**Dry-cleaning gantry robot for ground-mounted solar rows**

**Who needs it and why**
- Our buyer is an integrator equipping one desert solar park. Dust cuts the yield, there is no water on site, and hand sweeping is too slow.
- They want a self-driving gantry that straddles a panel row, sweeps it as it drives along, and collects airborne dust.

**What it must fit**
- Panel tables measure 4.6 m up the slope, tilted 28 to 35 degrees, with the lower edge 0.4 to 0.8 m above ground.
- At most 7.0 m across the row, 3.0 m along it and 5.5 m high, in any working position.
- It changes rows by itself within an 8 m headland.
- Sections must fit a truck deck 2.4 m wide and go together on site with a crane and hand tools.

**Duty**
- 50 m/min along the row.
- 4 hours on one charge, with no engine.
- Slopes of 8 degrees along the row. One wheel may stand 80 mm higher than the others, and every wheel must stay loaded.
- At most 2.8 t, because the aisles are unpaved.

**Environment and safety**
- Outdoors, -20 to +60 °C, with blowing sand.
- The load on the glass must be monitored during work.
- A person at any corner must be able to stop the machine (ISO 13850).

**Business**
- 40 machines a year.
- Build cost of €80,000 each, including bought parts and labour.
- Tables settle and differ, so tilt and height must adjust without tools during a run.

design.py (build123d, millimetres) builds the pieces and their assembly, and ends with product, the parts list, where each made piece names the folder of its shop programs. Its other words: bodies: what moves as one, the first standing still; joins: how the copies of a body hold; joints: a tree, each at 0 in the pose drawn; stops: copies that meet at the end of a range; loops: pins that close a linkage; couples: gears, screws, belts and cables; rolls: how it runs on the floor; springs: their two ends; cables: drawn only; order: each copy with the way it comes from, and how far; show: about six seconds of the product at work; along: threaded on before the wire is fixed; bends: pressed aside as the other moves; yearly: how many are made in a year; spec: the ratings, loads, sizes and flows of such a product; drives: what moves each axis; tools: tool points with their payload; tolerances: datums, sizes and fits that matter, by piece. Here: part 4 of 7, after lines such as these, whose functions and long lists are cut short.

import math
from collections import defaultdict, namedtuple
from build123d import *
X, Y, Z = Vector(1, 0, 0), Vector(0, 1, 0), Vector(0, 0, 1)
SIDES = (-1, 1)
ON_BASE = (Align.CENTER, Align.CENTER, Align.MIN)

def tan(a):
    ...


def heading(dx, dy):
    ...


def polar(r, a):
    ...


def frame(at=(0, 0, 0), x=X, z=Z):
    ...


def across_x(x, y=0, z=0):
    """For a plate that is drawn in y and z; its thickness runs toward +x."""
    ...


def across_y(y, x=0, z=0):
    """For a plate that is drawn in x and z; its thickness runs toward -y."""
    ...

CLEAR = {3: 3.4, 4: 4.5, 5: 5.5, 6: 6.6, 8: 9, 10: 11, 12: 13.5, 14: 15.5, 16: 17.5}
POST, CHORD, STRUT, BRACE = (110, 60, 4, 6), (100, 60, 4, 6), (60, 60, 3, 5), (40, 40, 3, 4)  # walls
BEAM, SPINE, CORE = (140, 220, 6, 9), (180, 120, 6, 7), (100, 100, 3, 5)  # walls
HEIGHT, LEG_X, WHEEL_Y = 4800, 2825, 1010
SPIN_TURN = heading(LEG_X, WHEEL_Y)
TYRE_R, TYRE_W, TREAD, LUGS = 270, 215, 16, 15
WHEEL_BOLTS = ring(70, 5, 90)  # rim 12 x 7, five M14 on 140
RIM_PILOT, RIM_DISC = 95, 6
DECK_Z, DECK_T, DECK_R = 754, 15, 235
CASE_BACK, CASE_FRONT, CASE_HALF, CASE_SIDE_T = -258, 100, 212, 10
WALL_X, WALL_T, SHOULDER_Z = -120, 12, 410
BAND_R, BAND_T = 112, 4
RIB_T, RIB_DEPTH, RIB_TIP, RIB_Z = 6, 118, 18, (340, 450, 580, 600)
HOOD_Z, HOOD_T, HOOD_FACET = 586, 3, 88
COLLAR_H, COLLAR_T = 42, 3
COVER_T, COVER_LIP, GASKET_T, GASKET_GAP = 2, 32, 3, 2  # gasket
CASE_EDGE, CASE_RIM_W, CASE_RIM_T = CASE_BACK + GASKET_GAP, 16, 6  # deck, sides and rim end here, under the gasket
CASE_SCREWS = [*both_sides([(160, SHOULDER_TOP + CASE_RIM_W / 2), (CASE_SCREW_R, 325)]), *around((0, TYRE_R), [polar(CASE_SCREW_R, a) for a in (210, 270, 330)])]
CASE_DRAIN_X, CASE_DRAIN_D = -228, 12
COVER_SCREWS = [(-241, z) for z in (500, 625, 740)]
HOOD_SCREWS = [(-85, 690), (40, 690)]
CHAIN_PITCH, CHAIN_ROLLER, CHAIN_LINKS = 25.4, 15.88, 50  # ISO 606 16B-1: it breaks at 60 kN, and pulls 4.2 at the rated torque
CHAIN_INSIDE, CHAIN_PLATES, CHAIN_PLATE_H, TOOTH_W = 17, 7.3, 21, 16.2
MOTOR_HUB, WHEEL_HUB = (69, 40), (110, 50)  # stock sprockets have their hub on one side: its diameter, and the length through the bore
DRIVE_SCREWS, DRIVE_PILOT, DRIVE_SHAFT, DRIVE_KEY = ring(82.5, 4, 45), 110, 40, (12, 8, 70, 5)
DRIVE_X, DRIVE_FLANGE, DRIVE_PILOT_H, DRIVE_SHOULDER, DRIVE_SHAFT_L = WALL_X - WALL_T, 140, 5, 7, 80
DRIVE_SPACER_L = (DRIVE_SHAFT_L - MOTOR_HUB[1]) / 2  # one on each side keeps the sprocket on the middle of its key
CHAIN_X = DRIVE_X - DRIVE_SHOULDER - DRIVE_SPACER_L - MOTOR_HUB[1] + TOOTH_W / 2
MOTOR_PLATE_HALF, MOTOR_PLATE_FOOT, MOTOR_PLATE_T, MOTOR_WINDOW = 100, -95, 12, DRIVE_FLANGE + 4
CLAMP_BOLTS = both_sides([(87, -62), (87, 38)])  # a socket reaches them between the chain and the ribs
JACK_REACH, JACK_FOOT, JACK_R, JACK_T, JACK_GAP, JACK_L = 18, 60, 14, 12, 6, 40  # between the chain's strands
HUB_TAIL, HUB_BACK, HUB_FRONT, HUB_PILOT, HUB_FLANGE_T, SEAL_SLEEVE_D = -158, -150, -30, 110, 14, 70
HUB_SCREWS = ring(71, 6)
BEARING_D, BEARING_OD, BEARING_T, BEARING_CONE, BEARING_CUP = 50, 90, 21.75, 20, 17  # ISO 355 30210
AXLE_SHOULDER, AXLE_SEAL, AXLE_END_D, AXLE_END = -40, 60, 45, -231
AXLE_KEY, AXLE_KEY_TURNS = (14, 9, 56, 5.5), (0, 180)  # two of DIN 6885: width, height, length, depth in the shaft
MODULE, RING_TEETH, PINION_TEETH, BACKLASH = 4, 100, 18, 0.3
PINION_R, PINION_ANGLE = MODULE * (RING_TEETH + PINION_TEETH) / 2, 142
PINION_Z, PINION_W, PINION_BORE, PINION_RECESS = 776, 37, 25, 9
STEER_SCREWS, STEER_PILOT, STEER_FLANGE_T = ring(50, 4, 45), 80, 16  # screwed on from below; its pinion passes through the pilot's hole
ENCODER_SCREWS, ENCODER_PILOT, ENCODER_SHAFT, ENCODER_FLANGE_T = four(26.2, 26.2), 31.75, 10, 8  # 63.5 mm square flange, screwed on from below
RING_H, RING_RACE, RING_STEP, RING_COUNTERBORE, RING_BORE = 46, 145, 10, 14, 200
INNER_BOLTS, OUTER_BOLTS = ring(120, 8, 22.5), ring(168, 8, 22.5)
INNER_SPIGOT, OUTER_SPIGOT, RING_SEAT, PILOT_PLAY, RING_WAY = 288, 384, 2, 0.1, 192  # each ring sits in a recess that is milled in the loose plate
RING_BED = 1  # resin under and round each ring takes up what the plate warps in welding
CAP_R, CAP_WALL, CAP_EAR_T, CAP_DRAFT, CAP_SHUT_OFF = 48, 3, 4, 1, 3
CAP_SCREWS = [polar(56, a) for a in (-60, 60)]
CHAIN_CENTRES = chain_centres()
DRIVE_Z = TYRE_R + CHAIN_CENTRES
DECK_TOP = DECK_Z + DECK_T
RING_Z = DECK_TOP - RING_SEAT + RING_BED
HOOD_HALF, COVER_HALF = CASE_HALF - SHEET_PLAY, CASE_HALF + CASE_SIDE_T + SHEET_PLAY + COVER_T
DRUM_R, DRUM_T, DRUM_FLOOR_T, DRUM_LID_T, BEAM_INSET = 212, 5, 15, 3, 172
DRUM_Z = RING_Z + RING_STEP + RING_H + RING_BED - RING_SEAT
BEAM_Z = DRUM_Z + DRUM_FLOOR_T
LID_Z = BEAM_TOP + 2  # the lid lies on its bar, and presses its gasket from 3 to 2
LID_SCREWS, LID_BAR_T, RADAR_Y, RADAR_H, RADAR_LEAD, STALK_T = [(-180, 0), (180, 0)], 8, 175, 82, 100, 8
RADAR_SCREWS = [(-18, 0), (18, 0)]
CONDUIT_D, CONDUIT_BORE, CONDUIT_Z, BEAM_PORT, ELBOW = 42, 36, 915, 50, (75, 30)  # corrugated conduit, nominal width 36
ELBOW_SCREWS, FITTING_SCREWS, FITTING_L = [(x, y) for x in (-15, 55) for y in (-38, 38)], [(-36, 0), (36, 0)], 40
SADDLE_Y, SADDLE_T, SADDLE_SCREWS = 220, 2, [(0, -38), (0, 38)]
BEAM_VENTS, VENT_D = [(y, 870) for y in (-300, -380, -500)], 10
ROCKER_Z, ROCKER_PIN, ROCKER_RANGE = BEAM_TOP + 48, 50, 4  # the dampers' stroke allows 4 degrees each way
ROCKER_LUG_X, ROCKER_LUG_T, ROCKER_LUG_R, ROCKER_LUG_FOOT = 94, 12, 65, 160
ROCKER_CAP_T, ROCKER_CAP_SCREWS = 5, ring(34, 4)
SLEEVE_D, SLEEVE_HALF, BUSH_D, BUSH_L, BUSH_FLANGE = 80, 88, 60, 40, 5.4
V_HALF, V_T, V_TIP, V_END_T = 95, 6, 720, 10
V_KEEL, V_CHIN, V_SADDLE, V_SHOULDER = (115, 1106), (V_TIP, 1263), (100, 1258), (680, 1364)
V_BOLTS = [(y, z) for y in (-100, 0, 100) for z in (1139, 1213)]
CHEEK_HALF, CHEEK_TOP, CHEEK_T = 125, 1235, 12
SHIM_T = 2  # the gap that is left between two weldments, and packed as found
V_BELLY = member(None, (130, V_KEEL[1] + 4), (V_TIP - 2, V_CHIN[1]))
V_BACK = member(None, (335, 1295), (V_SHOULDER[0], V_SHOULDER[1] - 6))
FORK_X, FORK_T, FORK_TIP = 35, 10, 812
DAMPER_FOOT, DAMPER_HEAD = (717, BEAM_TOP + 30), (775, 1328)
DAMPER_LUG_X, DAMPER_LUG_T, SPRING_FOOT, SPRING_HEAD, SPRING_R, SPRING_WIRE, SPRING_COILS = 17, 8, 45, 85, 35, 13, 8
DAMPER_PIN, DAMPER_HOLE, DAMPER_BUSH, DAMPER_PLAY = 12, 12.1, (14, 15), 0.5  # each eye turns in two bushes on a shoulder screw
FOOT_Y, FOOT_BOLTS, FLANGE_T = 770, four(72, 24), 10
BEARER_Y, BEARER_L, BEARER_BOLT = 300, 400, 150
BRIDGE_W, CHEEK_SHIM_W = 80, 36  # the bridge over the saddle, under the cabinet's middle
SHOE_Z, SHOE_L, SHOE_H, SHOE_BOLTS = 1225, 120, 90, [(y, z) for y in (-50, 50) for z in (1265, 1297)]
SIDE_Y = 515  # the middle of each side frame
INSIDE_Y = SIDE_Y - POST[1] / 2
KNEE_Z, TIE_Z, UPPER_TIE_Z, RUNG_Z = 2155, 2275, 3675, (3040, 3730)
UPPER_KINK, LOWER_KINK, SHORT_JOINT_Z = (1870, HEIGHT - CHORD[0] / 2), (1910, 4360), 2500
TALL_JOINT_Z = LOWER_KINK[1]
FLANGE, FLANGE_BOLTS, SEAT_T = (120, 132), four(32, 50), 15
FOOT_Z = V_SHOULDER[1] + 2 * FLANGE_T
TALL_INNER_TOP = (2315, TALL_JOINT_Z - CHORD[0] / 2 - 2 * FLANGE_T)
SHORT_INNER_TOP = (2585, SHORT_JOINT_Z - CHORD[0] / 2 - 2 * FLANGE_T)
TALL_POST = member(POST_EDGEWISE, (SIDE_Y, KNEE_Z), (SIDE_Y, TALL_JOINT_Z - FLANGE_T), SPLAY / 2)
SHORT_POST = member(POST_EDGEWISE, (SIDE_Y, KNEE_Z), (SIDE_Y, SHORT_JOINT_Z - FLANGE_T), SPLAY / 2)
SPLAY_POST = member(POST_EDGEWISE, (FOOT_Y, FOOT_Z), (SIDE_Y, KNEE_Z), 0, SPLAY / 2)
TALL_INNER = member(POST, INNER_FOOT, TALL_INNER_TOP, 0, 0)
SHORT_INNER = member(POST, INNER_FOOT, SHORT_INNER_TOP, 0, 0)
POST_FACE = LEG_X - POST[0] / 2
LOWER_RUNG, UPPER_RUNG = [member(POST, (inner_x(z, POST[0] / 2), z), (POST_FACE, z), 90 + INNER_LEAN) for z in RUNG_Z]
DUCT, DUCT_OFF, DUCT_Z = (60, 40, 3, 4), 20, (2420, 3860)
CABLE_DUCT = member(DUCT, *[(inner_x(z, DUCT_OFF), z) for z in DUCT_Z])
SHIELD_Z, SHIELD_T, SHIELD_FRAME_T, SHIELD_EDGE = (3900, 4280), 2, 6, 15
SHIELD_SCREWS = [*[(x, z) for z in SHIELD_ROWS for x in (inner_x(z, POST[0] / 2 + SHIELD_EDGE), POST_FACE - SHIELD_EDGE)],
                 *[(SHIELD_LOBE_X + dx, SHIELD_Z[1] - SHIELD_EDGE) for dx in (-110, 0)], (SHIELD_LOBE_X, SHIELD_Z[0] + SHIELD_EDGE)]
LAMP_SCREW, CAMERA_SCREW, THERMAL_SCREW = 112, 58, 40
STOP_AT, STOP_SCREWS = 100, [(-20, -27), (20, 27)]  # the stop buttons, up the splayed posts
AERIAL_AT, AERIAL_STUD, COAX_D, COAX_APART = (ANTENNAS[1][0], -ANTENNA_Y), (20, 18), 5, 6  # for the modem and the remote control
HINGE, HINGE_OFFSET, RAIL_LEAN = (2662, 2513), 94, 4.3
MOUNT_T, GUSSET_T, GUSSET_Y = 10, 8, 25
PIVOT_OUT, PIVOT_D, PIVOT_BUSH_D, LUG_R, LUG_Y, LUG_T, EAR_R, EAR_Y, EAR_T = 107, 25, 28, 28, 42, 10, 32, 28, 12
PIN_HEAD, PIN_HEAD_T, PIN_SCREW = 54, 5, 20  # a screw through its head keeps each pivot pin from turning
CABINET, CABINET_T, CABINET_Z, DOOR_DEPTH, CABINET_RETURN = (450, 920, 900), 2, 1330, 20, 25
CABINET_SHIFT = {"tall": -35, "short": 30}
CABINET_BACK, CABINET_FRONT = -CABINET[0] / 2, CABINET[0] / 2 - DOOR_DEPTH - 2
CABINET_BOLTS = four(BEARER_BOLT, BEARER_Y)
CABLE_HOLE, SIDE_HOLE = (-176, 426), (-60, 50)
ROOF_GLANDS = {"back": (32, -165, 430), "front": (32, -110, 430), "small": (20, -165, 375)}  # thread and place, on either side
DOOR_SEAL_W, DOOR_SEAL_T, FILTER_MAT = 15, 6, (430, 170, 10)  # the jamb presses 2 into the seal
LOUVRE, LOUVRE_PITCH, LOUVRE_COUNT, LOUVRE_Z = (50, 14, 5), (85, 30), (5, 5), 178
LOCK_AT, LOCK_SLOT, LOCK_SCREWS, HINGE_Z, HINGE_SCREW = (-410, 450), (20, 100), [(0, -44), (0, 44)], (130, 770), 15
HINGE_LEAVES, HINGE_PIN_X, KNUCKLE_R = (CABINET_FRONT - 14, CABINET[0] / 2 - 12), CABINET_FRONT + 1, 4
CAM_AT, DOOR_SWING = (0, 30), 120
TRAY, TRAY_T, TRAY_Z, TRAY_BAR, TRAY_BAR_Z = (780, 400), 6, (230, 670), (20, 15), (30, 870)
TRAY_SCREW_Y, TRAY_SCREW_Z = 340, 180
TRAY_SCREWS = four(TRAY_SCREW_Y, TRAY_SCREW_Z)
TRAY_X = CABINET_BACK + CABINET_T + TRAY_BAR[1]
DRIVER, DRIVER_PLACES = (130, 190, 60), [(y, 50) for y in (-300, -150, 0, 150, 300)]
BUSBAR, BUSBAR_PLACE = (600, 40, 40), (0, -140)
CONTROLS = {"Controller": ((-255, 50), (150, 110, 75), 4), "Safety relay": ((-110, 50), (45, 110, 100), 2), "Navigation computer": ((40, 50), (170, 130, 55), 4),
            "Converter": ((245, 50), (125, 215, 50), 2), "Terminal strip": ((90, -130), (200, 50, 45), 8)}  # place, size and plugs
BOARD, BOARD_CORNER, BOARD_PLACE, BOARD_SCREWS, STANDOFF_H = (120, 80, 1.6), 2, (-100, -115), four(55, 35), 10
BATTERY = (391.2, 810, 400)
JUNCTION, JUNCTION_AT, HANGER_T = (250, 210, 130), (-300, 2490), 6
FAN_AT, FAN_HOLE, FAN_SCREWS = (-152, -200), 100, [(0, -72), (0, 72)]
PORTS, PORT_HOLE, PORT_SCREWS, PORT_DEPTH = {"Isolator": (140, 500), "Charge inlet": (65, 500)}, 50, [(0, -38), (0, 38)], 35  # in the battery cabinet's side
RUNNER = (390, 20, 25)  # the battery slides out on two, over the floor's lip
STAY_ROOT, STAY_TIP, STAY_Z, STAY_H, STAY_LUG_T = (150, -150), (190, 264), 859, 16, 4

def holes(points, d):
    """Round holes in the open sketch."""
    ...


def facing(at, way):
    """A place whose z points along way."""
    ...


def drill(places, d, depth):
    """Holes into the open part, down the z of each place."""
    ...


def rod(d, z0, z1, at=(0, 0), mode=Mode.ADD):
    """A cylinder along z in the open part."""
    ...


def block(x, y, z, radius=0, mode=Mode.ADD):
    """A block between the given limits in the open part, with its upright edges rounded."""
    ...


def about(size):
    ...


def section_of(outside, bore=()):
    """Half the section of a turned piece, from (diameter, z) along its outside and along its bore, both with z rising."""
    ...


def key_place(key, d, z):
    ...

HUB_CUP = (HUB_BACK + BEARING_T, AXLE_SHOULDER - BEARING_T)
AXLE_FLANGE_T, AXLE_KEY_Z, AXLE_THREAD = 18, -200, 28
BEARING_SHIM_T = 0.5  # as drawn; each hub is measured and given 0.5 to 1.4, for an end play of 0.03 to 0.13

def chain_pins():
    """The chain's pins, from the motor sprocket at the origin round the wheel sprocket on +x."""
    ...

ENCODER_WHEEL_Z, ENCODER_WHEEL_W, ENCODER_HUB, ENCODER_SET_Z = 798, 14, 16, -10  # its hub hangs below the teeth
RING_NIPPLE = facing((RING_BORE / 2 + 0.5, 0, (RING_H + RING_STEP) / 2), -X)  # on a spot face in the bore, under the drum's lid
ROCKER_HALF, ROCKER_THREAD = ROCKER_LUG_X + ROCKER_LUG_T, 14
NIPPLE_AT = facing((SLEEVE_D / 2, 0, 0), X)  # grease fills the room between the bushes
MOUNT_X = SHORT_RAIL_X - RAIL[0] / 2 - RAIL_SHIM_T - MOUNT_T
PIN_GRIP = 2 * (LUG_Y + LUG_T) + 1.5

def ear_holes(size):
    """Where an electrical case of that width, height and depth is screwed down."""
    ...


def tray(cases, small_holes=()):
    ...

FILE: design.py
def make_control_tray():
    return tray(CONTROLS.values(), [(BOARD_PLACE[0] + x, BOARD_PLACE[1] + y) for x, y in BOARD_SCREWS])


def electrical_case(size, plugs, fins=0, aerial=False):
    """A case with two ears, plugs along the lower edge of its front, and cooling ribs above them."""
    width, height, depth = size
    with BuildPart() as case:
        block(about(min(width, 40)), about(height + 40), (0, 2), 4)
        block(about(width), about(height), (0, depth), 4)
        drill([Pos(x, y, 2) for x, y in ear_holes(size)], CLEAR[5], 2)
        if plugs:
            with Locations((0, 12 - height / 2, depth)), GridLocations(width / plugs, 0, plugs, 1):
                Box(0.7 * width / plugs, 16, 12, align=ON_BASE)
        if fins:
            with Locations((0, 15, depth)), GridLocations(width / fins, 0, fins, 1):
                Box(3, height - 50, 8, align=ON_BASE)
        if aerial:
            rod(8, depth, depth + 12, at=(0, height / 2 - 12))  # SMA socket
    return case.part


def make_servo_driver():
    return electrical_case(DRIVER, 4, 8)


def make_battery_switch_unit():
    return electrical_case(DRIVER, 4)


def make_busbar_block():
    return electrical_case(BUSBAR, 12)


def make_controller():
    return electrical_case(*CONTROLS["Controller"][1:], aerial=True)


def make_safety_relay():
    return electrical_case(*CONTROLS["Safety relay"][1:])


def make_navigation_computer():
    return electrical_case(*CONTROLS["Navigation computer"][1:], 12, aerial=True)


def make_converter():
    return electrical_case(*CONTROLS["Converter"][1:], 8)


def make_terminal_strip():
    return electrical_case(*CONTROLS["Terminal strip"][1:])


def make_junction_box():
    return electrical_case(JUNCTION, 0)


def make_lamp_board():
    with BuildPart() as board:
        with BuildSketch():
            RectangleRounded(*BOARD[:2], BOARD_CORNER)
            holes(BOARD_SCREWS, 3.2)
        extrude(amount=BOARD[2])
    return board.part


def make_board_standoff():
    with BuildPart() as standoff:
        with BuildSketch():
            RegularPolygon(2.75, 6, major_radius=False)
        extrude(amount=STANDOFF_H)
        rod(3, -6, 0)
        rod(3, 3, STANDOFF_H, mode=Mode.SUBTRACT)
    return standoff.part


BATTERY_POLES, BATTERY_SOCKET, POLE_THREAD = [(120, 250), (120, -250)], (-60, 310), 18  # minus, plus, and the protection board's socket
POLE_FUSE, POLE_FUSE_SEAT = (70, 40, 32), 10  # its reach from the pole, width and height


def make_battery():
    with BuildPart() as battery:
        block(about(BATTERY[0]), about(BATTERY[1]), (0, BATTERY[2] - 20), 10)
        for at in BATTERY_POLES:
            rod(30, BATTERY[2] - 20, BATTERY[2], at=at)
        drill([Pos(*BATTERY_POLES[1], BATTERY[2])], 8, POLE_THREAD)
        rod(18, BATTERY[2] - 20, BATTERY[2], at=BATTERY_SOCKET)
        for y in (-370, 355):
            block(about(140), (y, y + 15), (BATTERY[2] - 20, BATTERY[2]), 4)  # handles
        drill([facing((x, y, 0), -Z) for x, y in CABINET_BOLTS], 8, 16)
    return battery.part


def make_pole_fuse():
    """The main fuse in its insulating holder, screwed straight on to the plus pole; the lead leaves toward -y."""
    reach, width, height = POLE_FUSE
    with BuildPart() as fuse:
        block(about(width), (-reach, width / 2), (0, height), 6)
        rod(CLEAR[8], 0, height, mode=Mode.SUBTRACT)
        rod(18, POLE_FUSE_SEAT, height, mode=Mode.SUBTRACT)
    return fuse.part


def make_antenna():
    with BuildPart() as antenna:
        revolve(section_of([(12, -18), (12, 0), (90, 0), (90, 10), (70, 22), (30, 26)]), Axis.Z)
    return antenna.part


def make_radio_aerial():
    """Two aerials under one dome; their leads leave through its stud."""
    d, length = AERIAL_STUD
    with BuildPart() as aerial:
        revolve(section_of([(d, -length), (d, 0), (90, 0), (90, 14), (80, 23), (50, 26)]), Axis.Z)
    return aerial.part


# Fittings on the frame, each with its back on z = 0

def make_stop_box_base():
    with BuildPart() as base:
        block(about(68), about(68), (0, 27), 6)
        drill([Pos(x, y, 27) for x, y in STOP_SCREWS], CLEAR[4], 27)
        drill([Pos(x, y, 27) for x, y in STOP_SCREWS], 9, 23)
    return base.part


def make_stop_box_lid():
    with BuildPart() as lid:
        block(about(68), about(68), (27, 53), 6)
        chamfer(lid.edges().group_by(Axis.Z)[-1], 2)
        drill([Pos(x, y, 53) for x, y in STOP_SCREWS], 9, 26)
    return lid.part


def make_stop_button():
    with BuildPart() as button:
        revolve(section_of([(29.5, 53), (29.5, 64), (20, 64), (20, 73), (40, 75), (40, 86), (28, 92)]), Axis.Z)
    return button.part


LAMP_TIP = Pos(0, 5, 52) * Rot(50, 0, 0)  # it shines outward and down


def make_flood_lamp():
    with BuildPart() as lamp:
        block(about(2 * LAMP_SCREW + 24), about(30), (0, 4), 5)
        for x in (-99, 95):
            block((x, x + 4), about(30), (4, 62))
        with Locations(LAMP_TIP):
            Box(190, 86, 34)
            with Locations((0, 0, -20)), GridLocations(0, 16, 1, 4):
                Box(180, 4, 8)  # cooling ribs
        with Locations(LAMP_TIP * Pos(0, 0, 17)):
            Box(170, 62, 6, mode=Mode.SUBTRACT)
        drill([Pos(s * LAMP_SCREW, 0, 4) for s in (-1, 1)], CLEAR[6], 4)
    return lamp.part


def make_flood_lamp_lens():
    with BuildPart() as lens:
        with Locations(LAMP_TIP * Pos(0, 0, 15.5)):
            Box(170, 62, 3)
    return lens.part


def make_inspection_camera():
    with BuildPart() as camera:
        block(about(2 * CAMERA_SCREW + 24), about(70), (0, 4), 6)
        block(about(40), (-10, 40), (4, 20))
        block(about(92), (0, 80), (20, 115), 6)
        drill([facing((0, 0, 70), -Y)], 46, 6)
        drill([Pos(s * CAMERA_SCREW, 0, 4) for s in (-1, 1)], CLEAR[6], 4)
    return camera.part


def make_camera_lens():
    with BuildPart() as lens:
        with Locations(facing((0, 6, 70), -Y)):
            Cylinder(23, 9, align=ON_BASE)
    return lens.part


def make_thermal_camera():
    with BuildPart() as camera:
        block(about(2 * THERMAL_SCREW + 20), about(30), (0, 4), 5)
        block(about(52), (-20, 36), (4, 72), 10)
        with Locations(facing((0, -20, 42), -Y)):
            Cylinder(17, 12, align=ON_BASE)
        drill([Pos(s * THERMAL_SCREW, 0, 4) for s in (-1, 1)], CLEAR[6], 4)
    return camera.part


# Where every copy goes, what it moves with, and the order of assembly

places, bodies, joins = defaultdict(list), defaultdict(list, frame=[]), []
joints, drives, couples, stops, loops, springs, bends, cables = [], [], [], [], [], [], [], []
Corner = namedtuple("Corner", "body at sleeve", defaults=[0])


def listed(vector):
    return [round(c, 4) for c in vector]


def join(how, copies, *others):
    joins.extend([copy, other, how] for copy in copies for other in others)


class Unit:
    """Pieces that are put together in order. Places and moves are given about the unit's origin."""

    def __init__(self, name, origin, body):
        self.name, self.origin, self.body, self.steps = name, origin, body, []

    def part(self, name, place=Location(), body=None):
        """A group that is built aside."""
        return Unit(f"{self.name} {name}", self.origin * place, body or self.body)

    def point(self, *at):
        return listed((self.origin * Pos(*at)).position)

    def way(self, way):
        return listed((self.origin * Pos(Vector(way))).position - self.origin.position)

    def copy(self, piece, place, body=None):
        places[piece].append(self.origin * place)
        bodies[body or self.body].append(f"{piece}-{len(places[piece])}")
        return bodies[body or self.body][-1]

    def step(self, copies, *moves):
        """The moves lead from the copies' place outward."""
        step = {"put": copies}
        if len(moves) == 1:
            step.update({"from": self.way(moves[0].normalized()), "travel": round(moves[0].length, 1)})
        elif moves:
            step["path"] = [self.way(move) for move in moves]
        self.steps.append(step)
        return copies

    def put(self, piece, at, *moves, body=None, weld=()):
        copies = self.step([self.copy(piece, place, body) for place in (at if isinstance(at, list) else [at])], *moves)
        join("weld", copies, *weld)
        return copies

    def lay(self, how, piece, at, body=None):
        """Rope, chain or webbing, which has no straight way in."""
        copies = self.put(piece, at, body=body)
        self.steps[-1]["in_place"] = how
        return copies

    def screw(self, piece, at, travel=70, body=None):
        """Screws, nuts and bushes, each from along its own z."""
        by_way = defaultdict(list)
        for place in at:
            by_way[tuple(listed(Plane(place).z_dir))].append(place)
        return [copy for way, alike in by_way.items() for copy in self.put(piece, alike, Vector(way) * travel, body=body)]

    def fasten(self, piece, at, lift, aside, *further, body=None):
        """Screws or nuts in a tight place: each comes from the side that it lies on, then along its own z."""
        middle = sum((place.position for place in at), Vector()) / len(at)
        for s in SIDES:
            half = [place for place in at if (place.position - middle).dot(aside) * s > 0]
            self.put(piece, half, Plane(half[0]).z_dir * lift, aside * s, *further, body=body)

    def bolt(self, at, holes, aside, lift=16):
        """M12 bolts with nuts through two flanges, whose upper face is at."""
        self.screw("Thread lock bolt M12x35", on(at, holes), 40)
        self.fasten("Nut M12", on(at, holes, -2 * FLANGE_T, OVER), lift, aside)

    def take(self, group, *moves):
        self.steps.append({"group": group.name, "steps": group.steps})
        self.step(["@" + group.name], *moves)

    def hinge(self, name, parent, child, at, axis, **more):
        joints.append({"name": name, "type": "hinge", "on": parent, "moves": child, "at": self.point(*at), "axis": self.way(axis), **more})

    def via(self, *points, body=None, sleeve=0):
        """Corners of a cable's way; sleeve is the diameter of a conduit that it lies in there."""
        return [Corner(body or self.body, Vector(self.point(*at)), sleeve) for at in points]


def on(place, points, z=0, turn=Location()):
    return [place * Pos(x, y, z) * turn for x, y in points]


def cable(d, corners, finish="black rubber"):
    """A cable from its first corner to its last, bent round the others with a radius of over three diameters."""
    ways = [(b.at - a.at).normalized() for a, b in zip(corners, corners[1:])]
    through = [(*corners[0][:2], ways[0])]
    for (body, at, sleeve), before, after in zip(corners[1:], ways, ways[1:]):
        back = 3.3 * max(d, sleeve) * tan(before.get_angle(after) / 2)
        through += [(body, at - before * back, before), (body, at + after * back, after)] if back > 1 else [(body, at, after)]
    cables.append({"d": d, "finish": finish, "through": [[body, listed(at), listed(way)] for body, at, way in [*through, (*corners[-1][:2], ways[-1])]]})


HALF_TURN, OVER = Rot(0, 0, 180), Rot(180, 0, 0)
STEER_RANGE = 115  # the cables through the ring allow no more


def wheel_module(beam, name, place):
    carrier, wheel, sprocket_shaft = f"{name} carrier", f"{name} wheel", f"{name} drive shaft"
    unit = Unit(f"{name} module", beam.origin * place, carrier)
    deck = unit.put("Carrier deck", Pos(0, 0, DECK_Z))
    wall = unit.put("Carrier wall", across_x(WALL_X - WALL_T), -Z * 50, weld=deck)
    sides = [unit.put("Carrier side", across_y(y), Y * s * 60, weld=deck + wall)[0] for s, y in zip(SIDES, (-CASE_HALF, CASE_HALF + CASE_SIDE_T))]
    band = unit.put("Chain case band", frame((CASE_BACK, 0, SHOULDER_Z), Y), -X * 140, weld=wall + sides)
    unit.put("Carrier rib", [across_y(y) for y in (RIB_T - BAND_R, BAND_R)], -X * 140, weld=wall + band)
    unit.put("Case rim", across_x(CASE_EDGE), -X * 30, weld=band + sides)
    jack = frame((DRIVE_X - JACK_REACH, 0, DRIVE_Z + MOTOR_PLATE_FOOT), Y)
    unit.put("Jack lug", jack * Pos(0, 0, -JACK_GAP - JACK_T), -X * 140, weld=wall)
    unit.put("Carrier collar", Pos(0, 0, DECK_Z - COLLAR_H), X * 160, weld=deck)
    unit.put("Ring guard", Pos(0, 0, DECK_TOP), Z * 60, weld=deck)
    unit.put("Ring guard back", Pos(0, 0, DECK_TOP) * HALF_TURN, Z * 60, weld=deck)

    # The axle in its two taper roller bearings
    pins, hub = chain_pins(), across_x(0, 0, TYRE_R)
    on_chain = frame((CHAIN_X, 0, DRIVE_Z), -Z, -X)
    seat = pins[CHAIN_LINKS // 2]
    small, large = on_chain * Rot(0, 0, heading(pins[0].X, pins[0].Y)), on_chain * Location((CHAIN_CENTRES, 0), heading(seat.X - CHAIN_CENTRES, seat.Y))
    axle_at = large * Pos(0, 0, CHAIN_X) * OVER
    housing = unit.put("Hub housing", hub, X * 400)
    unit.screw("Cap screw M10x25", on(hub, HUB_SCREWS, WALL_X + HUB_FLANGE_T))

    def bearing(at, way):
        cup, cone = unit.step([unit.copy("Wheel bearing cup", at), unit.copy("Wheel bearing cone", at, wheel)], way * 300)
        join("press", [cup], *housing)
        return [cone]

    cones = bearing(hub * Pos(0, 0, HUB_CUP[1]), X)
    join("press", unit.put("Hub seal", hub * Pos(0, 0, HUB_FRONT - 1) * OVER, X * 300), *housing)
    axle = unit.put("Axle", axle_at, X * 460, body=wheel)
    join("press", cones, *axle)
    unit.put("Bearing spacer", hub * Pos(0, 0, HUB_BACK + BEARING_CONE + BEARING_SHIM_T), -X * 220, body=wheel)
    unit.put("Bearing shim", hub * Pos(0, 0, HUB_BACK + BEARING_CONE), -X * 220, body=wheel)
    bearing(hub * Pos(0, 0, HUB_CUP[0]) * OVER, -X)
    for turned in [axle_at * Rot(0, 0, a) for a in AXLE_KEY_TURNS]:
        unit.put("Axle key", turned * key_place(AXLE_KEY, AXLE_END_D, AXLE_KEY_Z), Plane(turned).x_dir * 15, -X * 120, body=wheel)
    join("press", unit.put("Sprocket seal", hub * Pos(0, 0, HUB_TAIL + 0.5), -X * 120), *housing)
    unit.put("Seal sleeve", large * Pos(0, 0, CHAIN_X - HUB_BACK), -X * 120, body=wheel)
    wheel_sprocket = unit.put("Wheel sprocket", large, -X * 49.5, Z * 210, -X * 60, body=wheel)  # it is lowered behind the rim
    end = large * Pos(0, 0, WHEEL_HUB[1] - TOOTH_W / 2)
    unit.put("Axle washer", end, -X * 60, body=wheel)
    unit.screw("Thread lock bolt M12x30", [end * Pos(0, 0, 8)], body=wheel)

    # The drive, on its sliding plate
    drive_at, slide = facing((DRIVE_X, 0, DRIVE_Z), -X), unit.part("motor plate")
    slide.put("Jack toe", jack, -X * 30, weld=slide.put("Motor plate", across_x(DRIVE_X - MOTOR_PLATE_T, 0, DRIVE_Z)))
    unit.take(slide, -X * 140)
    for piece, lift in (("Clamp washer", 0), ("Thread lock bolt M12x30", 2.5)):
        unit.screw(piece, [facing((DRIVE_X - MOTOR_PLATE_T - lift, y, DRIVE_Z + z), -X) for y, z in CLAMP_BOLTS], 150)
    unit.screw("Nut M10", [jack * Pos(0, 0, -JACK_GAP - JACK_T) * OVER], 20)
    unit.screw("Bolt M10x40", [jack * Pos(0, 0, -JACK_L) * OVER], 50)
    output = small * Pos(0, 0, CHAIN_X - DRIVE_X)
    motor = unit.step([unit.copy("Drive gearmotor", drive_at), unit.copy("Drive gearmotor shaft", output, sprocket_shaft)], X * 20, -Z * 33, X * 500)
    unit.screw("Motor washer", on(drive_at, DRIVE_SCREWS, MOTOR_PLATE_T))
    unit.screw("Cap screw M10x30", on(drive_at, DRIVE_SCREWS, MOTOR_PLATE_T + 2))
    end = output * Pos(0, 0, DRIVE_SHOULDER + DRIVE_SHAFT_L)
    unit.put("Drive spacer", end * Pos(0, 0, -DRIVE_SHAFT_L), -X * 130, body=sprocket_shaft)
    motor_sprocket = unit.put("Motor sprocket", small, -X * 120, body=sprocket_shaft)
    unit.put("Drive spacer", end * Pos(0, 0, -DRIVE_SPACER_L), -X * 80, body=sprocket_shaft)
    unit.put("Axle washer", end, -X * 80, body=sprocket_shaft)
    unit.screw("Thread lock bolt M12x30", [end * Pos(0, 0, 8)], 90, sprocket_shaft)
    chain = unit.lay("opened", "Drive chain", on_chain)

    # The steering: motor and encoder ride on the carrier, and their pinions walk round the ring on the beam
    ring_turn = -place.orientation.Z
    meshed = lambda a: Location(polar(PINION_R, a), a + 180 + 180 / PINION_TEETH + (a - ring_turn) * RING_TEETH / PINION_TEETH)
    steer_at, encoder_at = [Pos(*polar(PINION_R, a), DECK_Z) for a in (-PINION_ANGLE, PINION_ANGLE)]
    pinion, counter = f"{name} steering pinion", f"{name} encoder pinion"
    steering = unit.part("steering drive", body=pinion)
    steer = steering.step([steering.copy("Steering gearmotor", steer_at, carrier), steering.copy("Steering gearmotor shaft", meshed(-PINION_ANGLE) * Pos(0, 0, DECK_Z))])
    driving = steering.put("Steering pinion", meshed(-PINION_ANGLE) * Pos(0, 0, PINION_Z), Z * 60)
    end = meshed(-PINION_ANGLE) * Pos(0, 0, PINION_Z + PINION_W - PINION_RECESS)
    steering.put("Shaft washer", end, Z * 30)
    steering.screw("Thread lock screw M8x20", [end * Pos(0, 0, 3)])
    unit.take(steering, -Z * 62, -X * 150)
    unit.fasten("Cap screw M6x30", on(steer_at, STEER_SCREWS, -STEER_FLANGE_T, OVER), 80, Y * 16, -X * 150)
    unit.step([unit.copy("Steering encoder", encoder_at), unit.copy("Steering encoder shaft", meshed(PINION_ANGLE) * Pos(0, 0, DECK_Z), counter)], -Z * 60, -X * 150)
    unit.screw("Cap screw M5x20", on(encoder_at, ENCODER_SCREWS, -ENCODER_FLANGE_T, OVER))
    counting_at = meshed(PINION_ANGLE) * Pos(0, 0, ENCODER_WHEEL_Z)
    wheelwork = unit.part("encoder pinion", counting_at, counter)
    counting = wheelwork.put("Encoder pinion", Location())
    wheelwork.screw("Set screw M5x10", [facing((ENCODER_SHAFT / 2 + 9, 0, ENCODER_SET_Z), X)], 20)
    unit.take(wheelwork, Z * 60)
    join("glue", unit.lay("poured", "Inner ring bed", Pos(0, 0, RING_Z - RING_BED)), *deck)
    outer = unit.step([unit.copy("Slewing inner ring", Pos(0, 0, RING_Z)), unit.copy("Slewing outer ring", Pos(0, 0, RING_Z + RING_STEP) * Rot(0, 0, ring_turn), beam.body)], Z * 80)[1]
    unit.screw("Cap screw M12x45", on(Location(), INNER_BOLTS, RING_Z + RING_H - RING_COUNTERBORE), 90)
    unit.screw("Grease nipple", [Pos(0, 0, RING_Z) * RING_NIPPLE], 20)

    # Covers and wheel
    cover = unit.part("cover")
    sheet = cover.put("Carrier cover", across_x(CASE_BACK - COVER_T))
    join("glue", cover.put("Cover gasket", across_x(CASE_BACK), X * 50), *sheet)
    join("glue", cover.screw("Sheet spacer", [facing((x, s * (COVER_HALF - COVER_T), z), -Y * s) for s in SIDES for x, z in COVER_SCREWS], 20), *sheet)
    unit.take(cover, -X * 80)
    unit.screw("Button screw M6x12", [facing((x, s * COVER_HALF, z), Y * s) for s in SIDES for x, z in COVER_SCREWS], 30)
    unit.screw("Case screw", [facing((CASE_BACK - COVER_T, y, z), -X) for y, z in CASE_SCREWS], 30)
    join("press", unit.screw("Case drain", [facing((CASE_DRAIN_X, 0, TYRE_R - BAND_R - BAND_T), -Z)], 20), *band)
    hood = unit.part("motor hood")
    facets = hood.put("Motor hood", frame((CASE_HALF, 0, DECK_Z), -Y, -X))
    hood.put("Motor hood floor", Pos(0, 0, HOOD_Z), -Z * 30, weld=facets)
    join("press", hood.screw("Clinch nut M6", [facing((x, s * (HOOD_HALF - HOOD_T), z), -Y * s) for s in SIDES for x, z in HOOD_SCREWS], 20), *facets)
    join("glue", hood.screw("Sheet spacer", [facing((x, s * HOOD_HALF, z), Y * s) for s in SIDES for x, z in HOOD_SCREWS], 20), *facets)
    unit.take(hood, -Z * (COLLAR_H + 3), X * 400)
    unit.screw("Button screw M6x20", [facing((x, s * (CASE_HALF + CASE_SIDE_T), z), Y * s) for s in SIDES for x, z in HOOD_SCREWS], 30)
    tyre = unit.step([unit.copy("Rim", axle_at, wheel), unit.copy("Tyre", axle_at, wheel)], X * 380)[1]
    unit.screw("Thread lock bolt M14x25", on(axle_at, WHEEL_BOLTS, RIM_DISC), 140, wheel)

    unit.hinge(f"{name} steering", beam.body, carrier, (0, 0, DECK_TOP), Z, range=[-STEER_RANGE, STEER_RANGE])
    unit.hinge(wheel, carrier, wheel, (0, 0, TYRE_R), X)
    unit.hinge(sprocket_shaft, carrier, sprocket_shaft, (CHAIN_X, 0, DRIVE_Z), X)
    couples.append({"follows": sprocket_shaft, "drive": wheel, "between": motor_sprocket + wheel_sprocket, "belt": chain[0]})
    for body, a, gear in ((pinion, -PINION_ANGLE, driving), (counter, PINION_ANGLE, counting)):
        unit.hinge(body, carrier, body, (*polar(PINION_R, a), PINION_Z), Z)
        couples.append({"follows": body, "drive": f"{name} steering", "ratio": RING_TEETH / PINION_TEETH, "between": [*gear, outer]})
    drives.append({"joint": wheel, "by": motor, "rated": 410, "peak": 1000, "speed": 225, "brake": True})
    drives.append({"joint": f"{name} steering", "by": steer, "rated": 480, "peak": 1100, "speed": 40, "brake": True})
    modules[name] = unit
    wheels.append([wheel, tyre])
    return unit


def wheel_beam(leg, side):
    unit = Unit(f"{leg} wheel beam", side * Pos(LEG_X, 0, 0), f"{leg} beam")
    tube = unit.put("Wheel beam", across_x(0, BEAM_INSET - WHEEL_Y, BEAM_Z + BEAM[0] / 2))
    unit.put("Rocker lug", [across_x(x, 0, ROCKER_Z) for x in (-ROCKER_HALF, ROCKER_LUG_X)], Z * 40, weld=tube)
    floors = {}
    for s, turn in zip(SIDES, (HALF_TURN, Location())):
        drum = turn * Pos(0, WHEEL_Y, 0)
        floor = floors[s] = unit.put("Drum floor", drum * Pos(0, 0, DRUM_Z), -Z * 30, weld=tube)
        shell = unit.put("Drum shell", drum * Pos(0, 0, BEAM_Z) * Rot(0, 0, 90), Z * 160, weld=floor + tube)
        unit.put("Lid bar", drum * Pos(0, 0, LID_Z - LID_BAR_T), Z * 30, weld=shell)
        unit.put("Damper lug", [turn * across_x(x, *DAMPER_FOOT) for x in (-DAMPER_LUG_X - DAMPER_LUG_T, DAMPER_LUG_X)], Z * 40, weld=tube)
    for s, turn in zip(SIDES, (HALF_TURN, Location())):
        drum = turn * Pos(0, WHEEL_Y, 0)
        name = f"{leg} {'rear' if unit.point(0, s, 0)[1] < 0 else 'front'}"
        join("glue", unit.put("Ring seal", drum * Pos(0, 0, DRUM_Z), -Z * 30), *floors[s])
        join("glue", unit.lay("poured", "Outer ring bed", drum * Pos(0, 0, DRUM_Z + RING_SEAT) * OVER), *floors[s])  # the beam lies on its back for this
        under = Location((0, s * WHEEL_Y), s * SPIN_TURN)
        module = wheel_module(unit, name, under)
        unit.take(module, -Z * 60)
        unit.screw("Cap screw M12x35", on(drum, OUTER_BOLTS, BEAM_Z), 200)
        for a in (-PINION_ANGLE, PINION_ANGLE):  # with the caps off, the gear is greased as the wheel is steered round
            cap_at = under * Location(polar(PINION_R, a), a) * Pos(0, 0, DECK_TOP)
            unit.put("Pinion cap", cap_at, Plane(cap_at).x_dir * 90, body=module.body)
            unit.put("Cap screw M4x12", on(cap_at, CAP_SCREWS, CAP_EAR_T), Z * 20, Plane(cap_at).x_dir * 150, body=module.body)
        lid = unit.part(f"{name} lid", drum * Pos(0, 0, LID_Z))
        radar_at = frame((0, RADAR_Y, DRUM_LID_T + RADAR_H), -X, Y)
        disc = lid.put("Drum lid", Location())
        lid.put("Radar stalk", radar_at, Z * 30, weld=disc)
        join("glue", lid.put("Lid gasket", OVER, -Z * 20), *disc)
        lid.put("Cable gland M12", Pos(0, RADAR_LEAD, DRUM_LID_T), Z * 20)
        lid.put("Gland nut M12", Pos(0, RADAR_LEAD) * OVER, -Z * 20)
        lid.put("Obstacle radar", radar_at * Pos(0, 0, STALK_T), Y * 60)
        lid.screw("Cap screw M4x16", on(radar_at, RADAR_SCREWS, 0, OVER), 30)
        unit.take(lid, Z * 130)
        unit.screw("Button screw M6x12", on(drum, LID_SCREWS, LID_Z + DRUM_LID_T), 30)
    port = frame((-BEAM[1] / 2, 0, CONDUIT_Z), Y, -X)
    unit.put("Conduit elbow", port, -X * 30)
    unit.screw("Button screw M6x12", on(port, ELBOW_SCREWS, 4), 70)
    unit.put("Conduit saddle", port * Pos(SADDLE_Y, 0), -X * 60)
    unit.screw("Button screw M6x8", on(port * Pos(SADDLE_Y, 0), SADDLE_SCREWS, SADDLE_T), 70)
    join("press", unit.screw("Vent plug", [facing((-BEAM[1] / 2, y, z), -X) for y, z in BEAM_VENTS], 20), *tube)
    return unit, tube[0]


def v_base(leg, side):
    """The foot of a leg, on its wheel beam."""
    unit = Unit(f"{leg} leg", side * Pos(LEG_X, 0, 0), "frame")
    beam, tube = wheel_beam(leg, side)
    unit.take(beam)

    rocker = unit.part("rocker")
    sleeve = rocker.put("Rocker sleeve", across_x(0, 0, ROCKER_Z))
    cheeks = rocker.put("Rocker cheek", [across_x(x) for x in (V_T + SHIM_T - V_HALF, V_HALF - V_T - SHIM_T - CHEEK_T)], Z * 100, weld=sleeve)
    join("press", rocker.screw("Rocker bush", [facing((s * SLEEVE_HALF, 0, ROCKER_Z), X * s) for s in SIDES]), *sleeve)
    rocker.screw("Grease nipple", [across_x(0, 0, ROCKER_Z) * NIPPLE_AT], 20)
    unit.take(rocker, Z * 200)
    unit.put("Rocker pin", across_x(0, 0, ROCKER_Z), X * 260, body=beam.body)
    caps = [facing((s * ROCKER_HALF, 0, ROCKER_Z), X * s) for s in SIDES]
    unit.screw("Rocker cap", caps, 40, beam.body)
    unit.screw("Button screw M6x16", [at for cap in caps for at in on(cap, [(0, 0), *ROCKER_CAP_SCREWS], ROCKER_CAP_T)], 40, beam.body)

    base = unit.part("V base")
    inner = base.put("Base inner side", across_x(-V_HALF))
    for s in SIDES:
        base.put("Shoe nut plate", across_x(V_T - V_HALF, s * SIDE_Y), X * 30, weld=inner)
    skins = []
    for turn in (HALF_TURN, Location()):
        for piece, m in (("Base belly", V_BELLY), ("Base back", V_BACK)):
            skins += base.put(piece, turn * across_x(0) * m.place * Rot(-90, 0, 0), X * 200, weld=inner)
    bridge = base.put("Base bridge", Pos(0, 0, V_SADDLE[1] - V_T), X * 200, weld=inner)
    outer = base.put("Base outer side", across_x(V_HALF - V_T), X * 30, weld=skins + bridge)
    base.put("Cabinet post", frame((0, 0, V_SADDLE[1]), Z, Y), Z * 30, weld=bridge)
    for s, turn in zip(SIDES, (HALF_TURN, Location())):
        end = base.put("Base end", turn * across_y(V_TIP + V_END_T), Y * s * 30, weld=inner + outer)
        forks = base.put("Damper fork", [turn * across_x(x) for x in (-FORK_X - FORK_T, FORK_X)], Y * s * 30, weld=end)
        base.put("Foot flange", turn * Pos(0, FOOT_Y, V_SHOULDER[1]), Z * 30, weld=end + forks)
        bearer = base.put("Cabinet bearer", Pos(-BEARER_L / 2, s * BEARER_Y, CABINET_Z - BRACE[0] / 2), Z * 80, weld=inner + outer)
        base.put("Bearer sleeve", [Pos(CABINET_SHIFT[leg] + x, s * BEARER_Y, CABINET_Z - BRACE[0]) for x in about(2 * BEARER_BOLT)], Z * 50, weld=bearer)
    if leg == "short":
        world = base.origin.inverse()
        gussets = base.put("Lower rail gusset", [world * across_y(y) for y in (-GUSSET_Y, GUSSET_Y + GUSSET_T)], -X * 140, weld=inner)
        base.put("Lower rail mount", world * across_x(MOUNT_X), -X * 30, weld=gussets)
    unit.take(base, Z * 320)
    for y in sorted({y for y, _ in V_BOLTS}, key=abs):
        unit.put("Cheek shim", [across_x(x, y) for x in (V_T - V_HALF, V_HALF - V_T - SHIM_T)], *[Y * BRIDGE_W] * (y == 0), Z * 200)
    unit.screw("Thread lock bolt M12x20", [facing((s * V_HALF, y, z), X * s) for s in SIDES for y, z in V_BOLTS], 30)

    unit.hinge(f"{leg} rocker", "frame", beam.body, (0, 0, ROCKER_Z), X, range=[-ROCKER_RANGE, ROCKER_RANGE])
    stops.extend({"joint": f"{leg} rocker", "at": s * ROCKER_RANGE, "between": [cheeks[0], tube]} for s in SIDES)
    for s, turn in zip(SIDES, (HALF_TURN, Location())):
        name = f"{leg} {'rear' if unit.point(0, s, 0)[1] < 0 else 'front'} damper"
        along = Vector(0, DAMPER_HEAD[0] - DAMPER_FOOT[0], DAMPER_HEAD[1] - DAMPER_FOOT[1])
        foot, head = [turn * frame((0, *eye), X, along) for eye in (DAMPER_FOOT, DAMPER_HEAD)]
        parts = [unit.copy("Damper body", foot, name), unit.copy("Damper rod", head, f"{name} rod"), unit.copy("Damper spring", foot * Pos(0, 0, SPRING_FOOT), name), unit.copy("Damper buffer", head * Pos(0, 0, -SPRING_HEAD), f"{name} rod")]
        parts += [unit.copy("Damper bush", eye * facing((u * (half - DAMPER_PLAY), 0, 0), -X * u), body) for eye, half, body in ((foot, DAMPER_LUG_X, name), (head, FORK_X, f"{name} rod")) for u in SIDES]
        barrel, _, spring, buffer, *_ = unit.step(parts, Y * s * 60, Y * s * 500 + Z * 130)
        bends.append([buffer, barrel])
        for eye, half, screw, body in ((DAMPER_FOOT, DAMPER_LUG_X + DAMPER_LUG_T, "Damper foot screw", beam.body), (DAMPER_HEAD, FORK_X + FORK_T, "Damper head screw", "frame")):
            unit.screw(screw, [facing((half, s * eye[0], eye[1]), X)], 130, body)
            unit.screw("Damper washer", [facing((-half, s * eye[0], eye[1]), -X)], 30, body)
            unit.screw("Lock nut M10", [facing((-half - 2, s * eye[0], eye[1]), -X)], 30, body)
        unit.hinge(name, beam.body, name, foot.position, X, range=[-8, 8])
        joints.append({"name": f"{name} stroke", "type": "slide", "on": name, "moves": f"{name} rod", "at": unit.point(*head.position), "axis": unit.way(Plane(head).z_dir), "range": [-55, 55]})
        loops.append({"between": [f"{name} rod", "frame"], "at": unit.point(*head.position), "axis": unit.way(X)})
        springs.append({"copy": spring, "from": [name, unit.point(*(foot * Pos(0, 0, SPRING_FOOT)).position)], "to": [f"{name} rod", unit.point(*(head * Pos(0, 0, -SPRING_HEAD)).position)]})
    beams[leg] = beam
    return unit

def leg_frame(unit, leg, side):
    """The welded posts of a leg, bolted on its V base."""
    tall = leg == "tall"
    weld = Unit(f"{leg} leg frame", side, "frame")
    top, post, inner_post, inner_top = (TALL_JOINT_Z, TALL_POST, TALL_INNER, TALL_INNER_TOP) if tall else (SHORT_JOINT_Z, SHORT_POST, SHORT_INNER, SHORT_INNER_TOP)
    ties = [weld.copy("Leg tie", frame((LEG_X, -INSIDE_Y, z), Y)) for z in ((TIE_Z, UPPER_TIE_Z) if tall else (TIE_Z,))]
    weld.step(ties[:1])
    stop_places = []
    for s, turn in zip(SIDES, (HALF_TURN, Location())):
        edgewise = Pos(LEG_X, 0, 0) * turn * across_x(0)
        outer = weld.put(f"{leg.title()} post", edgewise * post.place, Y * s * 80, weld=ties)
        if tall and s < 0:
            weld.step(ties[1:], Y * 80, X * 150)
        splayed = weld.put("Splayed post", edgewise * SPLAY_POST.place, -Z * 60, weld=outer)
        weld.put("Foot flange", Pos(LEG_X, s * FOOT_Y, FOOT_Z - FLANGE_T), -Z * 30, weld=splayed)
        weld.put("Joint flange", Pos(POST_FACE + FLANGE[0] / 2, s * SIDE_Y, top - FLANGE_T), Z * 30, weld=outer)
        stop_places.append(unit.origin.inverse() * side * edgewise * SPLAY_POST.place * facing((STOP_AT, -POST[1] / 2, 0), -Y))
        rungs = [copy for piece, m in (("Lower rung", LOWER_RUNG), ("Upper rung", UPPER_RUNG)) if tall for copy in weld.put(piece, across_y(s * SIDE_Y) * m.place, -X * 60, weld=outer)]
        stay = weld if tall else Unit(f"short stay {SIDES.index(s) + 1}", side, "frame")
        inner = stay.put(f"{leg.title()} inner post", across_y(s * SIDE_Y) * inner_post.place, *[-X * 150] * tall, weld=rungs)
        stay.put("Joint flange", Pos(inner_top[0], s * SIDE_Y, inner_top[1]), Z * 30, weld=inner)
        sole = stay.put("Shoe sole", Pos(LEG_X - V_HALF - FLANGE_T - SHOE_L / 2, s * SIDE_Y, SHOE_Z), -Z * 30, weld=inner)
        stay.put("Shoe upright", across_x(LEG_X - V_HALF - FLANGE_T, s * SIDE_Y), -Z * 100, weld=sole)
        if not tall:
            unit.take(stay, -X * 150)
        elif s < 0:
            weld.put("Shield frame", across_y(SHIELD_FRAME_T - INSIDE_Y), Y * 30, -X * 700, weld=inner + outer)
            duct_at = across_y(DUCT[1] / 2 - INSIDE_Y) * CABLE_DUCT.place
            duct = weld.put("Cable duct", duct_at, -X * 300, weld=inner)
    if tall:
        centre = weld.put("Centre post", frame((POST_FACE + CHORD[1] / 2, 0, TIE_Z + POST[1] / 2), Z, X), X * 130, weld=ties)
        plate = weld.put("Hinge base", frame((POST_FACE, 0, HINGE[1]), Y, -X), -X * 40, weld=centre)
        weld.put("Hinge lug", [frame((HINGE[0], y, HINGE[1]), -Z, Y) for y in (-LUG_Y - LUG_T, LUG_Y)], -X * 400, weld=plate)
        join("press", weld.screw("Duct bush", [duct_at * facing((0, 0, 0), -X), duct_at * facing((CABLE_DUCT.length, 0, 0), X)], 20), *duct)
        weld.put("Winch shield", across_y(-INSIDE_Y), -Y * 100)
        weld.screw("Button screw M6x8", on(across_y(-INSIDE_Y), SHIELD_SCREWS, SHIELD_T), 80)
    else:
        gussets = weld.put("Upper rail gusset", [side * across_y(y) for y in (-GUSSET_Y, GUSSET_Y + GUSSET_T)], -X * 200, weld=ties)
        weld.put("Upper rail mount", side * across_x(MOUNT_X), -X * 30, weld=gussets)
    unit.take(weld, Z * 200)
    for s in SIDES:
        unit.bolt(Pos(0, s * FOOT_Y, FOOT_Z), FOOT_BOLTS, X * 100)
        unit.screw("Thread lock bolt M12x30", [facing((-V_HALF - FLANGE_T, s * SIDE_Y + y, z), -X) for y, z in SHOE_BOLTS], 40)
    for at in stop_places:
        unit.step([unit.copy(piece, at) for piece in ("Stop box base", "Stop box lid", "Stop button")], Plane(at).z_dir * 60)
        unit.screw("Cap screw M4x12", on(at, STOP_SCREWS, 4), 110)


def hinge_nuts(unit, x, sheet):
    join("press", unit.screw("Clinch nut M4", [facing((x, CABINET[1] / 2 - CABINET_T, z + s * HINGE_SCREW), -Y) for z in HINGE_Z for s in SIDES], 5), *sheet)


def cabinet(unit, leg):
    at = Pos(CABINET_SHIFT[leg], 0, CABINET_Z)
    box = unit.part("cabinet", at)
    shell = box.put("Cabinet shell" if leg == "tall" else "Battery cabinet shell", across_x(CABINET_BACK))
    ends = box.put("Cabinet floor", Location(), -Z * 40, weld=shell) + box.put("Cabinet roof", Pos(0, 0, CABINET[2]) * OVER, Z * 40, weld=shell)
    box.put("Door jamb", across_x(CABINET_FRONT, 0, CABINET[2] / 2), X * 30, weld=shell + ends)
    trays = {"Drive tray": TRAY_Z[0], "Control tray": TRAY_Z[1]} if leg == "tall" else {"Drive tray": TRAY_Z[1]}
    box.put("Tray bar", [across_x(CABINET_BACK + CABINET_T, s * TRAY_SCREW_Y) for s in SIDES], X * 460, weld=shell)
    box.put("Stay post", Pos(*STAY_ROOT, STAY_Z + STAY_H), -Z * 30, X * 150, weld=ends[1:])
    ports = {piece: frame((x, -CABINET[1] / 2, z), X, -Y) for piece, (x, z) in PORTS.items() if leg == "short"}
    if leg == "short":
        box.put("Battery runner", [Pos(0, s * BEARER_Y, CABINET_T) for s in SIDES], Z * 25, X * 460, weld=ends[:1])
    hinge_nuts(box, HINGE_LEAVES[0], shell)
    fitting, fan = Pos(*CABLE_HOLE) * OVER, Pos(*FAN_AT, CABINET[2])
    for nut, seat, screws, sheet in (("Clinch nut M6", fitting, FITTING_SCREWS, ends[0]), ("Clinch nut M4", fan, FAN_SCREWS, ends[1]), *[("Clinch nut M4", port, PORT_SCREWS, *shell) for port in ports.values()]):
        join("press", box.screw(nut, on(seat, screws, -CABINET_T, OVER), 5), sheet)
    for piece, z in trays.items():
        tray_at = across_x(TRAY_X, 0, z)
        panel = box.part(piece.lower(), tray_at * Pos(0, 0, TRAY_T))
        panel.put(piece, Pos(0, 0, -TRAY_T))
        if piece == "Drive tray":
            names = ["Servo driver"] * 3 if leg == "tall" else ["Servo driver"] * 4 + ["Battery switch unit"]
            cases = [("Busbar block", BUSBAR_PLACE, BUSBAR), *[(name, xy, DRIVER) for name, xy in zip(names, DRIVER_PLACES)]]
        else:
            cases = [(name, xy, size) for name, (xy, size, _) in CONTROLS.items()]
            panel.screw("Board standoff", on(Pos(*BOARD_PLACE), BOARD_SCREWS), 20)
            panel.put("Lamp board", Pos(*BOARD_PLACE, STANDOFF_H), Z * 30)
            panel.screw("Cap screw M3x6", on(Pos(*BOARD_PLACE), BOARD_SCREWS, STANDOFF_H + BOARD[2]), 30)
        panel.step([panel.copy(name, Pos(*xy)) for name, xy, _ in cases], Z * 40)
        panel.screw("Cap screw M5x8", [screw for _, xy, size in cases for screw in on(Pos(*xy), ear_holes(size), 2)], 130)
        box.take(panel, X * 460)
        box.screw("Button screw M6x16", on(tray_at, TRAY_SCREWS, TRAY_T), 460)
    unit.take(box, X * 520)
    unit.put("Conduit fitting", at * fitting, -Z * 10, -X * 200)
    unit.put("Button screw M6x12", on(at * fitting, FITTING_SCREWS, 4), -Z * 55, -X * 250)
    unit.put("Roof fan", at * fan, Z * 40)
    unit.screw("Cap screw M4x12", on(at * fan, FAN_SCREWS, 4), 40)
    for piece, port in ports.items():
        unit.put(piece, at * port, -Y * 50)
        unit.screw("Cap screw M4x12", on(at * port, PORT_SCREWS, 4), 40)
    for s in SIDES:
        to_door = X * 100 - Y * s * 60, X * 350
        others = {"back": "Blanking plug", "small": "Aerial gland"} if (leg, s) == ("tall", 1) else {}
        for gland, (d, x, y) in ROOF_GLANDS.items():
            seat = at * Pos(x, s * y, CABINET[2])
            unit.put(others.get(gland, f"Cable gland M{d}"), seat, Z * 20)
            unit.put(f"Gland nut M{d}", seat * Pos(0, 0, -CABINET_T) * OVER, -Z * 25, *to_door)
        seat = at * facing((SIDE_HOLE[0], s * CABINET[1] / 2, SIDE_HOLE[1]), Y * s)
        unit.put("Cable gland M12", seat, Y * s * 12)
        unit.put("Gland nut M12", seat * Pos(0, 0, -CABINET_T) * OVER, -Y * s * 40, X * 350)
    if leg == "short":
        unit.put("Battery", at * Pos(0, 0, CABINET_T + RUNNER[2]), X * 460)
        pole = at * Pos(*BATTERY_POLES[1], CABINET_T + RUNNER[2] + BATTERY[2])
        unit.put("Pole fuse", pole, Z * 10, X * 200)
        unit.screw("Cap screw M8x25", [pole * Pos(0, 0, POLE_FUSE_SEAT)])
    length = 55 + RUNNER[2] * (leg == "short")
    unit.fasten(f"Thread lock bolt M8x{length}", on(at, CABINET_BOLTS, -BRACE[0], OVER), length + 3, X * 150)
    if leg == "tall":
        unit.put("Large washer", on(at, CABINET_BOLTS, CABINET_T), Z * 20, X * 420)
        unit.put("Nut M8", on(at, CABINET_BOLTS, CABINET_T + 2), Z * 20, X * 420)

    door, face, cam = unit.part("door", at, f"{leg} door"), across_x(CABINET[0] / 2, *LOCK_AT), f"{leg} door cam"
    inside = CABINET[0] / 2 - CABINET_T
    leaf = door.put("Cabinet door", across_x(inside, 0, CABINET[2] / 2))
    door.put("Stay lug", frame((*STAY_TIP, STAY_Z - STAY_LUG_T), Y), -X * 40, weld=leaf)
    hinge_nuts(door, HINGE_LEAVES[1], leaf)
    seal = door.put("Door seal", across_x(inside - DOOR_SEAL_T, 0, CABINET[2] / 2), -X * 40)
    join("glue", seal + door.put("Filter mat", across_x(inside - FILTER_MAT[2], 0, LOUVRE_Z), -X * 40), *leaf)
    door.put("Door handle", face, X * 30)
    latch = door.step([door.copy("Door latch", face), door.copy("Door cam", face * Pos(*CAM_AT), cam)], -X * 50)
    door.screw("Cap screw M4x16", on(face, LOCK_SCREWS, -14, OVER), 40)
    stay, along = f"{leg} door stay", Vector(STAY_TIP) - Vector(STAY_ROOT)
    root, tip = frame((*STAY_ROOT, STAY_Z), along), frame((*STAY_TIP, STAY_Z), -along)
    arms = [door.copy("Stay tube", root, stay), door.copy("Stay rod", tip, f"{stay} rod")]
    door.step([*arms, door.copy("Stay swivel", root, unit.body), door.copy("Stay swivel", tip)], -X * 60)
    door.screw("Thread lock screw M8x20", [tip * Pos(0, 0, -STAY_LUG_T) * OVER], 30)
    unit.take(door, Y * 11.5, X * 80)  # it is hung with its cam turned open
    unit.screw("Cap screw M8x40", [at * Pos(*STAY_ROOT, CABINET[2])], 50)
    for z in HINGE_Z:
        hinge_at = at * frame((HINGE_PIN_X, CABINET[1] / 2, z), X, Y)
        leaves = unit.step([unit.copy("Hinge frame leaf", hinge_at), unit.copy("Hinge door leaf", hinge_at, door.body)], X * 80)
        for x, body in zip(HINGE_LEAVES, (unit.body, door.body)):
            unit.screw("Cap screw M4x8", on(hinge_at, [(x - HINGE_PIN_X, s * HINGE_SCREW) for s in SIDES], 3), 20, body)
    door.hinge(cam, door.body, cam, (face * Pos(*CAM_AT)).position, -X, range=[0, 90], holds_by=latch)
    door.hinge(door.body, unit.body, door.body, (HINGE_PIN_X, CABINET[1] / 2 + KNUCKLE_R, HINGE_Z[0]), Z, range=[0, DOOR_SWING], after={cam: 90}, holds_by=[latch[1], *shell])
    stops.append({"joint": door.body, "at": DOOR_SWING, "between": leaves})
    door.hinge(stay, unit.body, stay, root.position, Z, range=[-25, 1])
    joints.append({"name": f"{stay} stroke", "type": "slide", "on": stay, "moves": f"{stay} rod", "at": door.point(*tip.position), "axis": door.way(along.normalized()), "range": [-1, 330], "holds_by": arms})
    loops.append({"between": [f"{stay} rod", door.body], "at": door.point(*tip.position), "axis": door.way(Z)})
    cabinets[leg] = box


def press_bushes(unit, at, ears):
    """at lies in the middle of a pivot, with z along its pin."""
    for bush, ear in zip(unit.screw("Pivot bush", [at * facing((0, 0, s * (EAR_Y + EAR_T)), Z * s) for s in SIDES], 20), ears):
        join("press", [bush], ear)


def pivot_pin(unit, at, body=None):
    """The x of at points to the lugs' feet."""
    way, head = Plane(at).z_dir, at * Pos(0, 0, -LUG_Y - LUG_T)
    pin = unit.put("Pivot pin", head, -way * 130, body=body)
    unit.screw("Button screw M6x12", [head * Pos(PIN_SCREW, 0, -PIN_HEAD_T) * OVER], 20, body)
    join("snap", unit.put("Circlip", head * Pos(0, 0, PIN_GRIP + 0.05), way * 20, body=body), *pin)
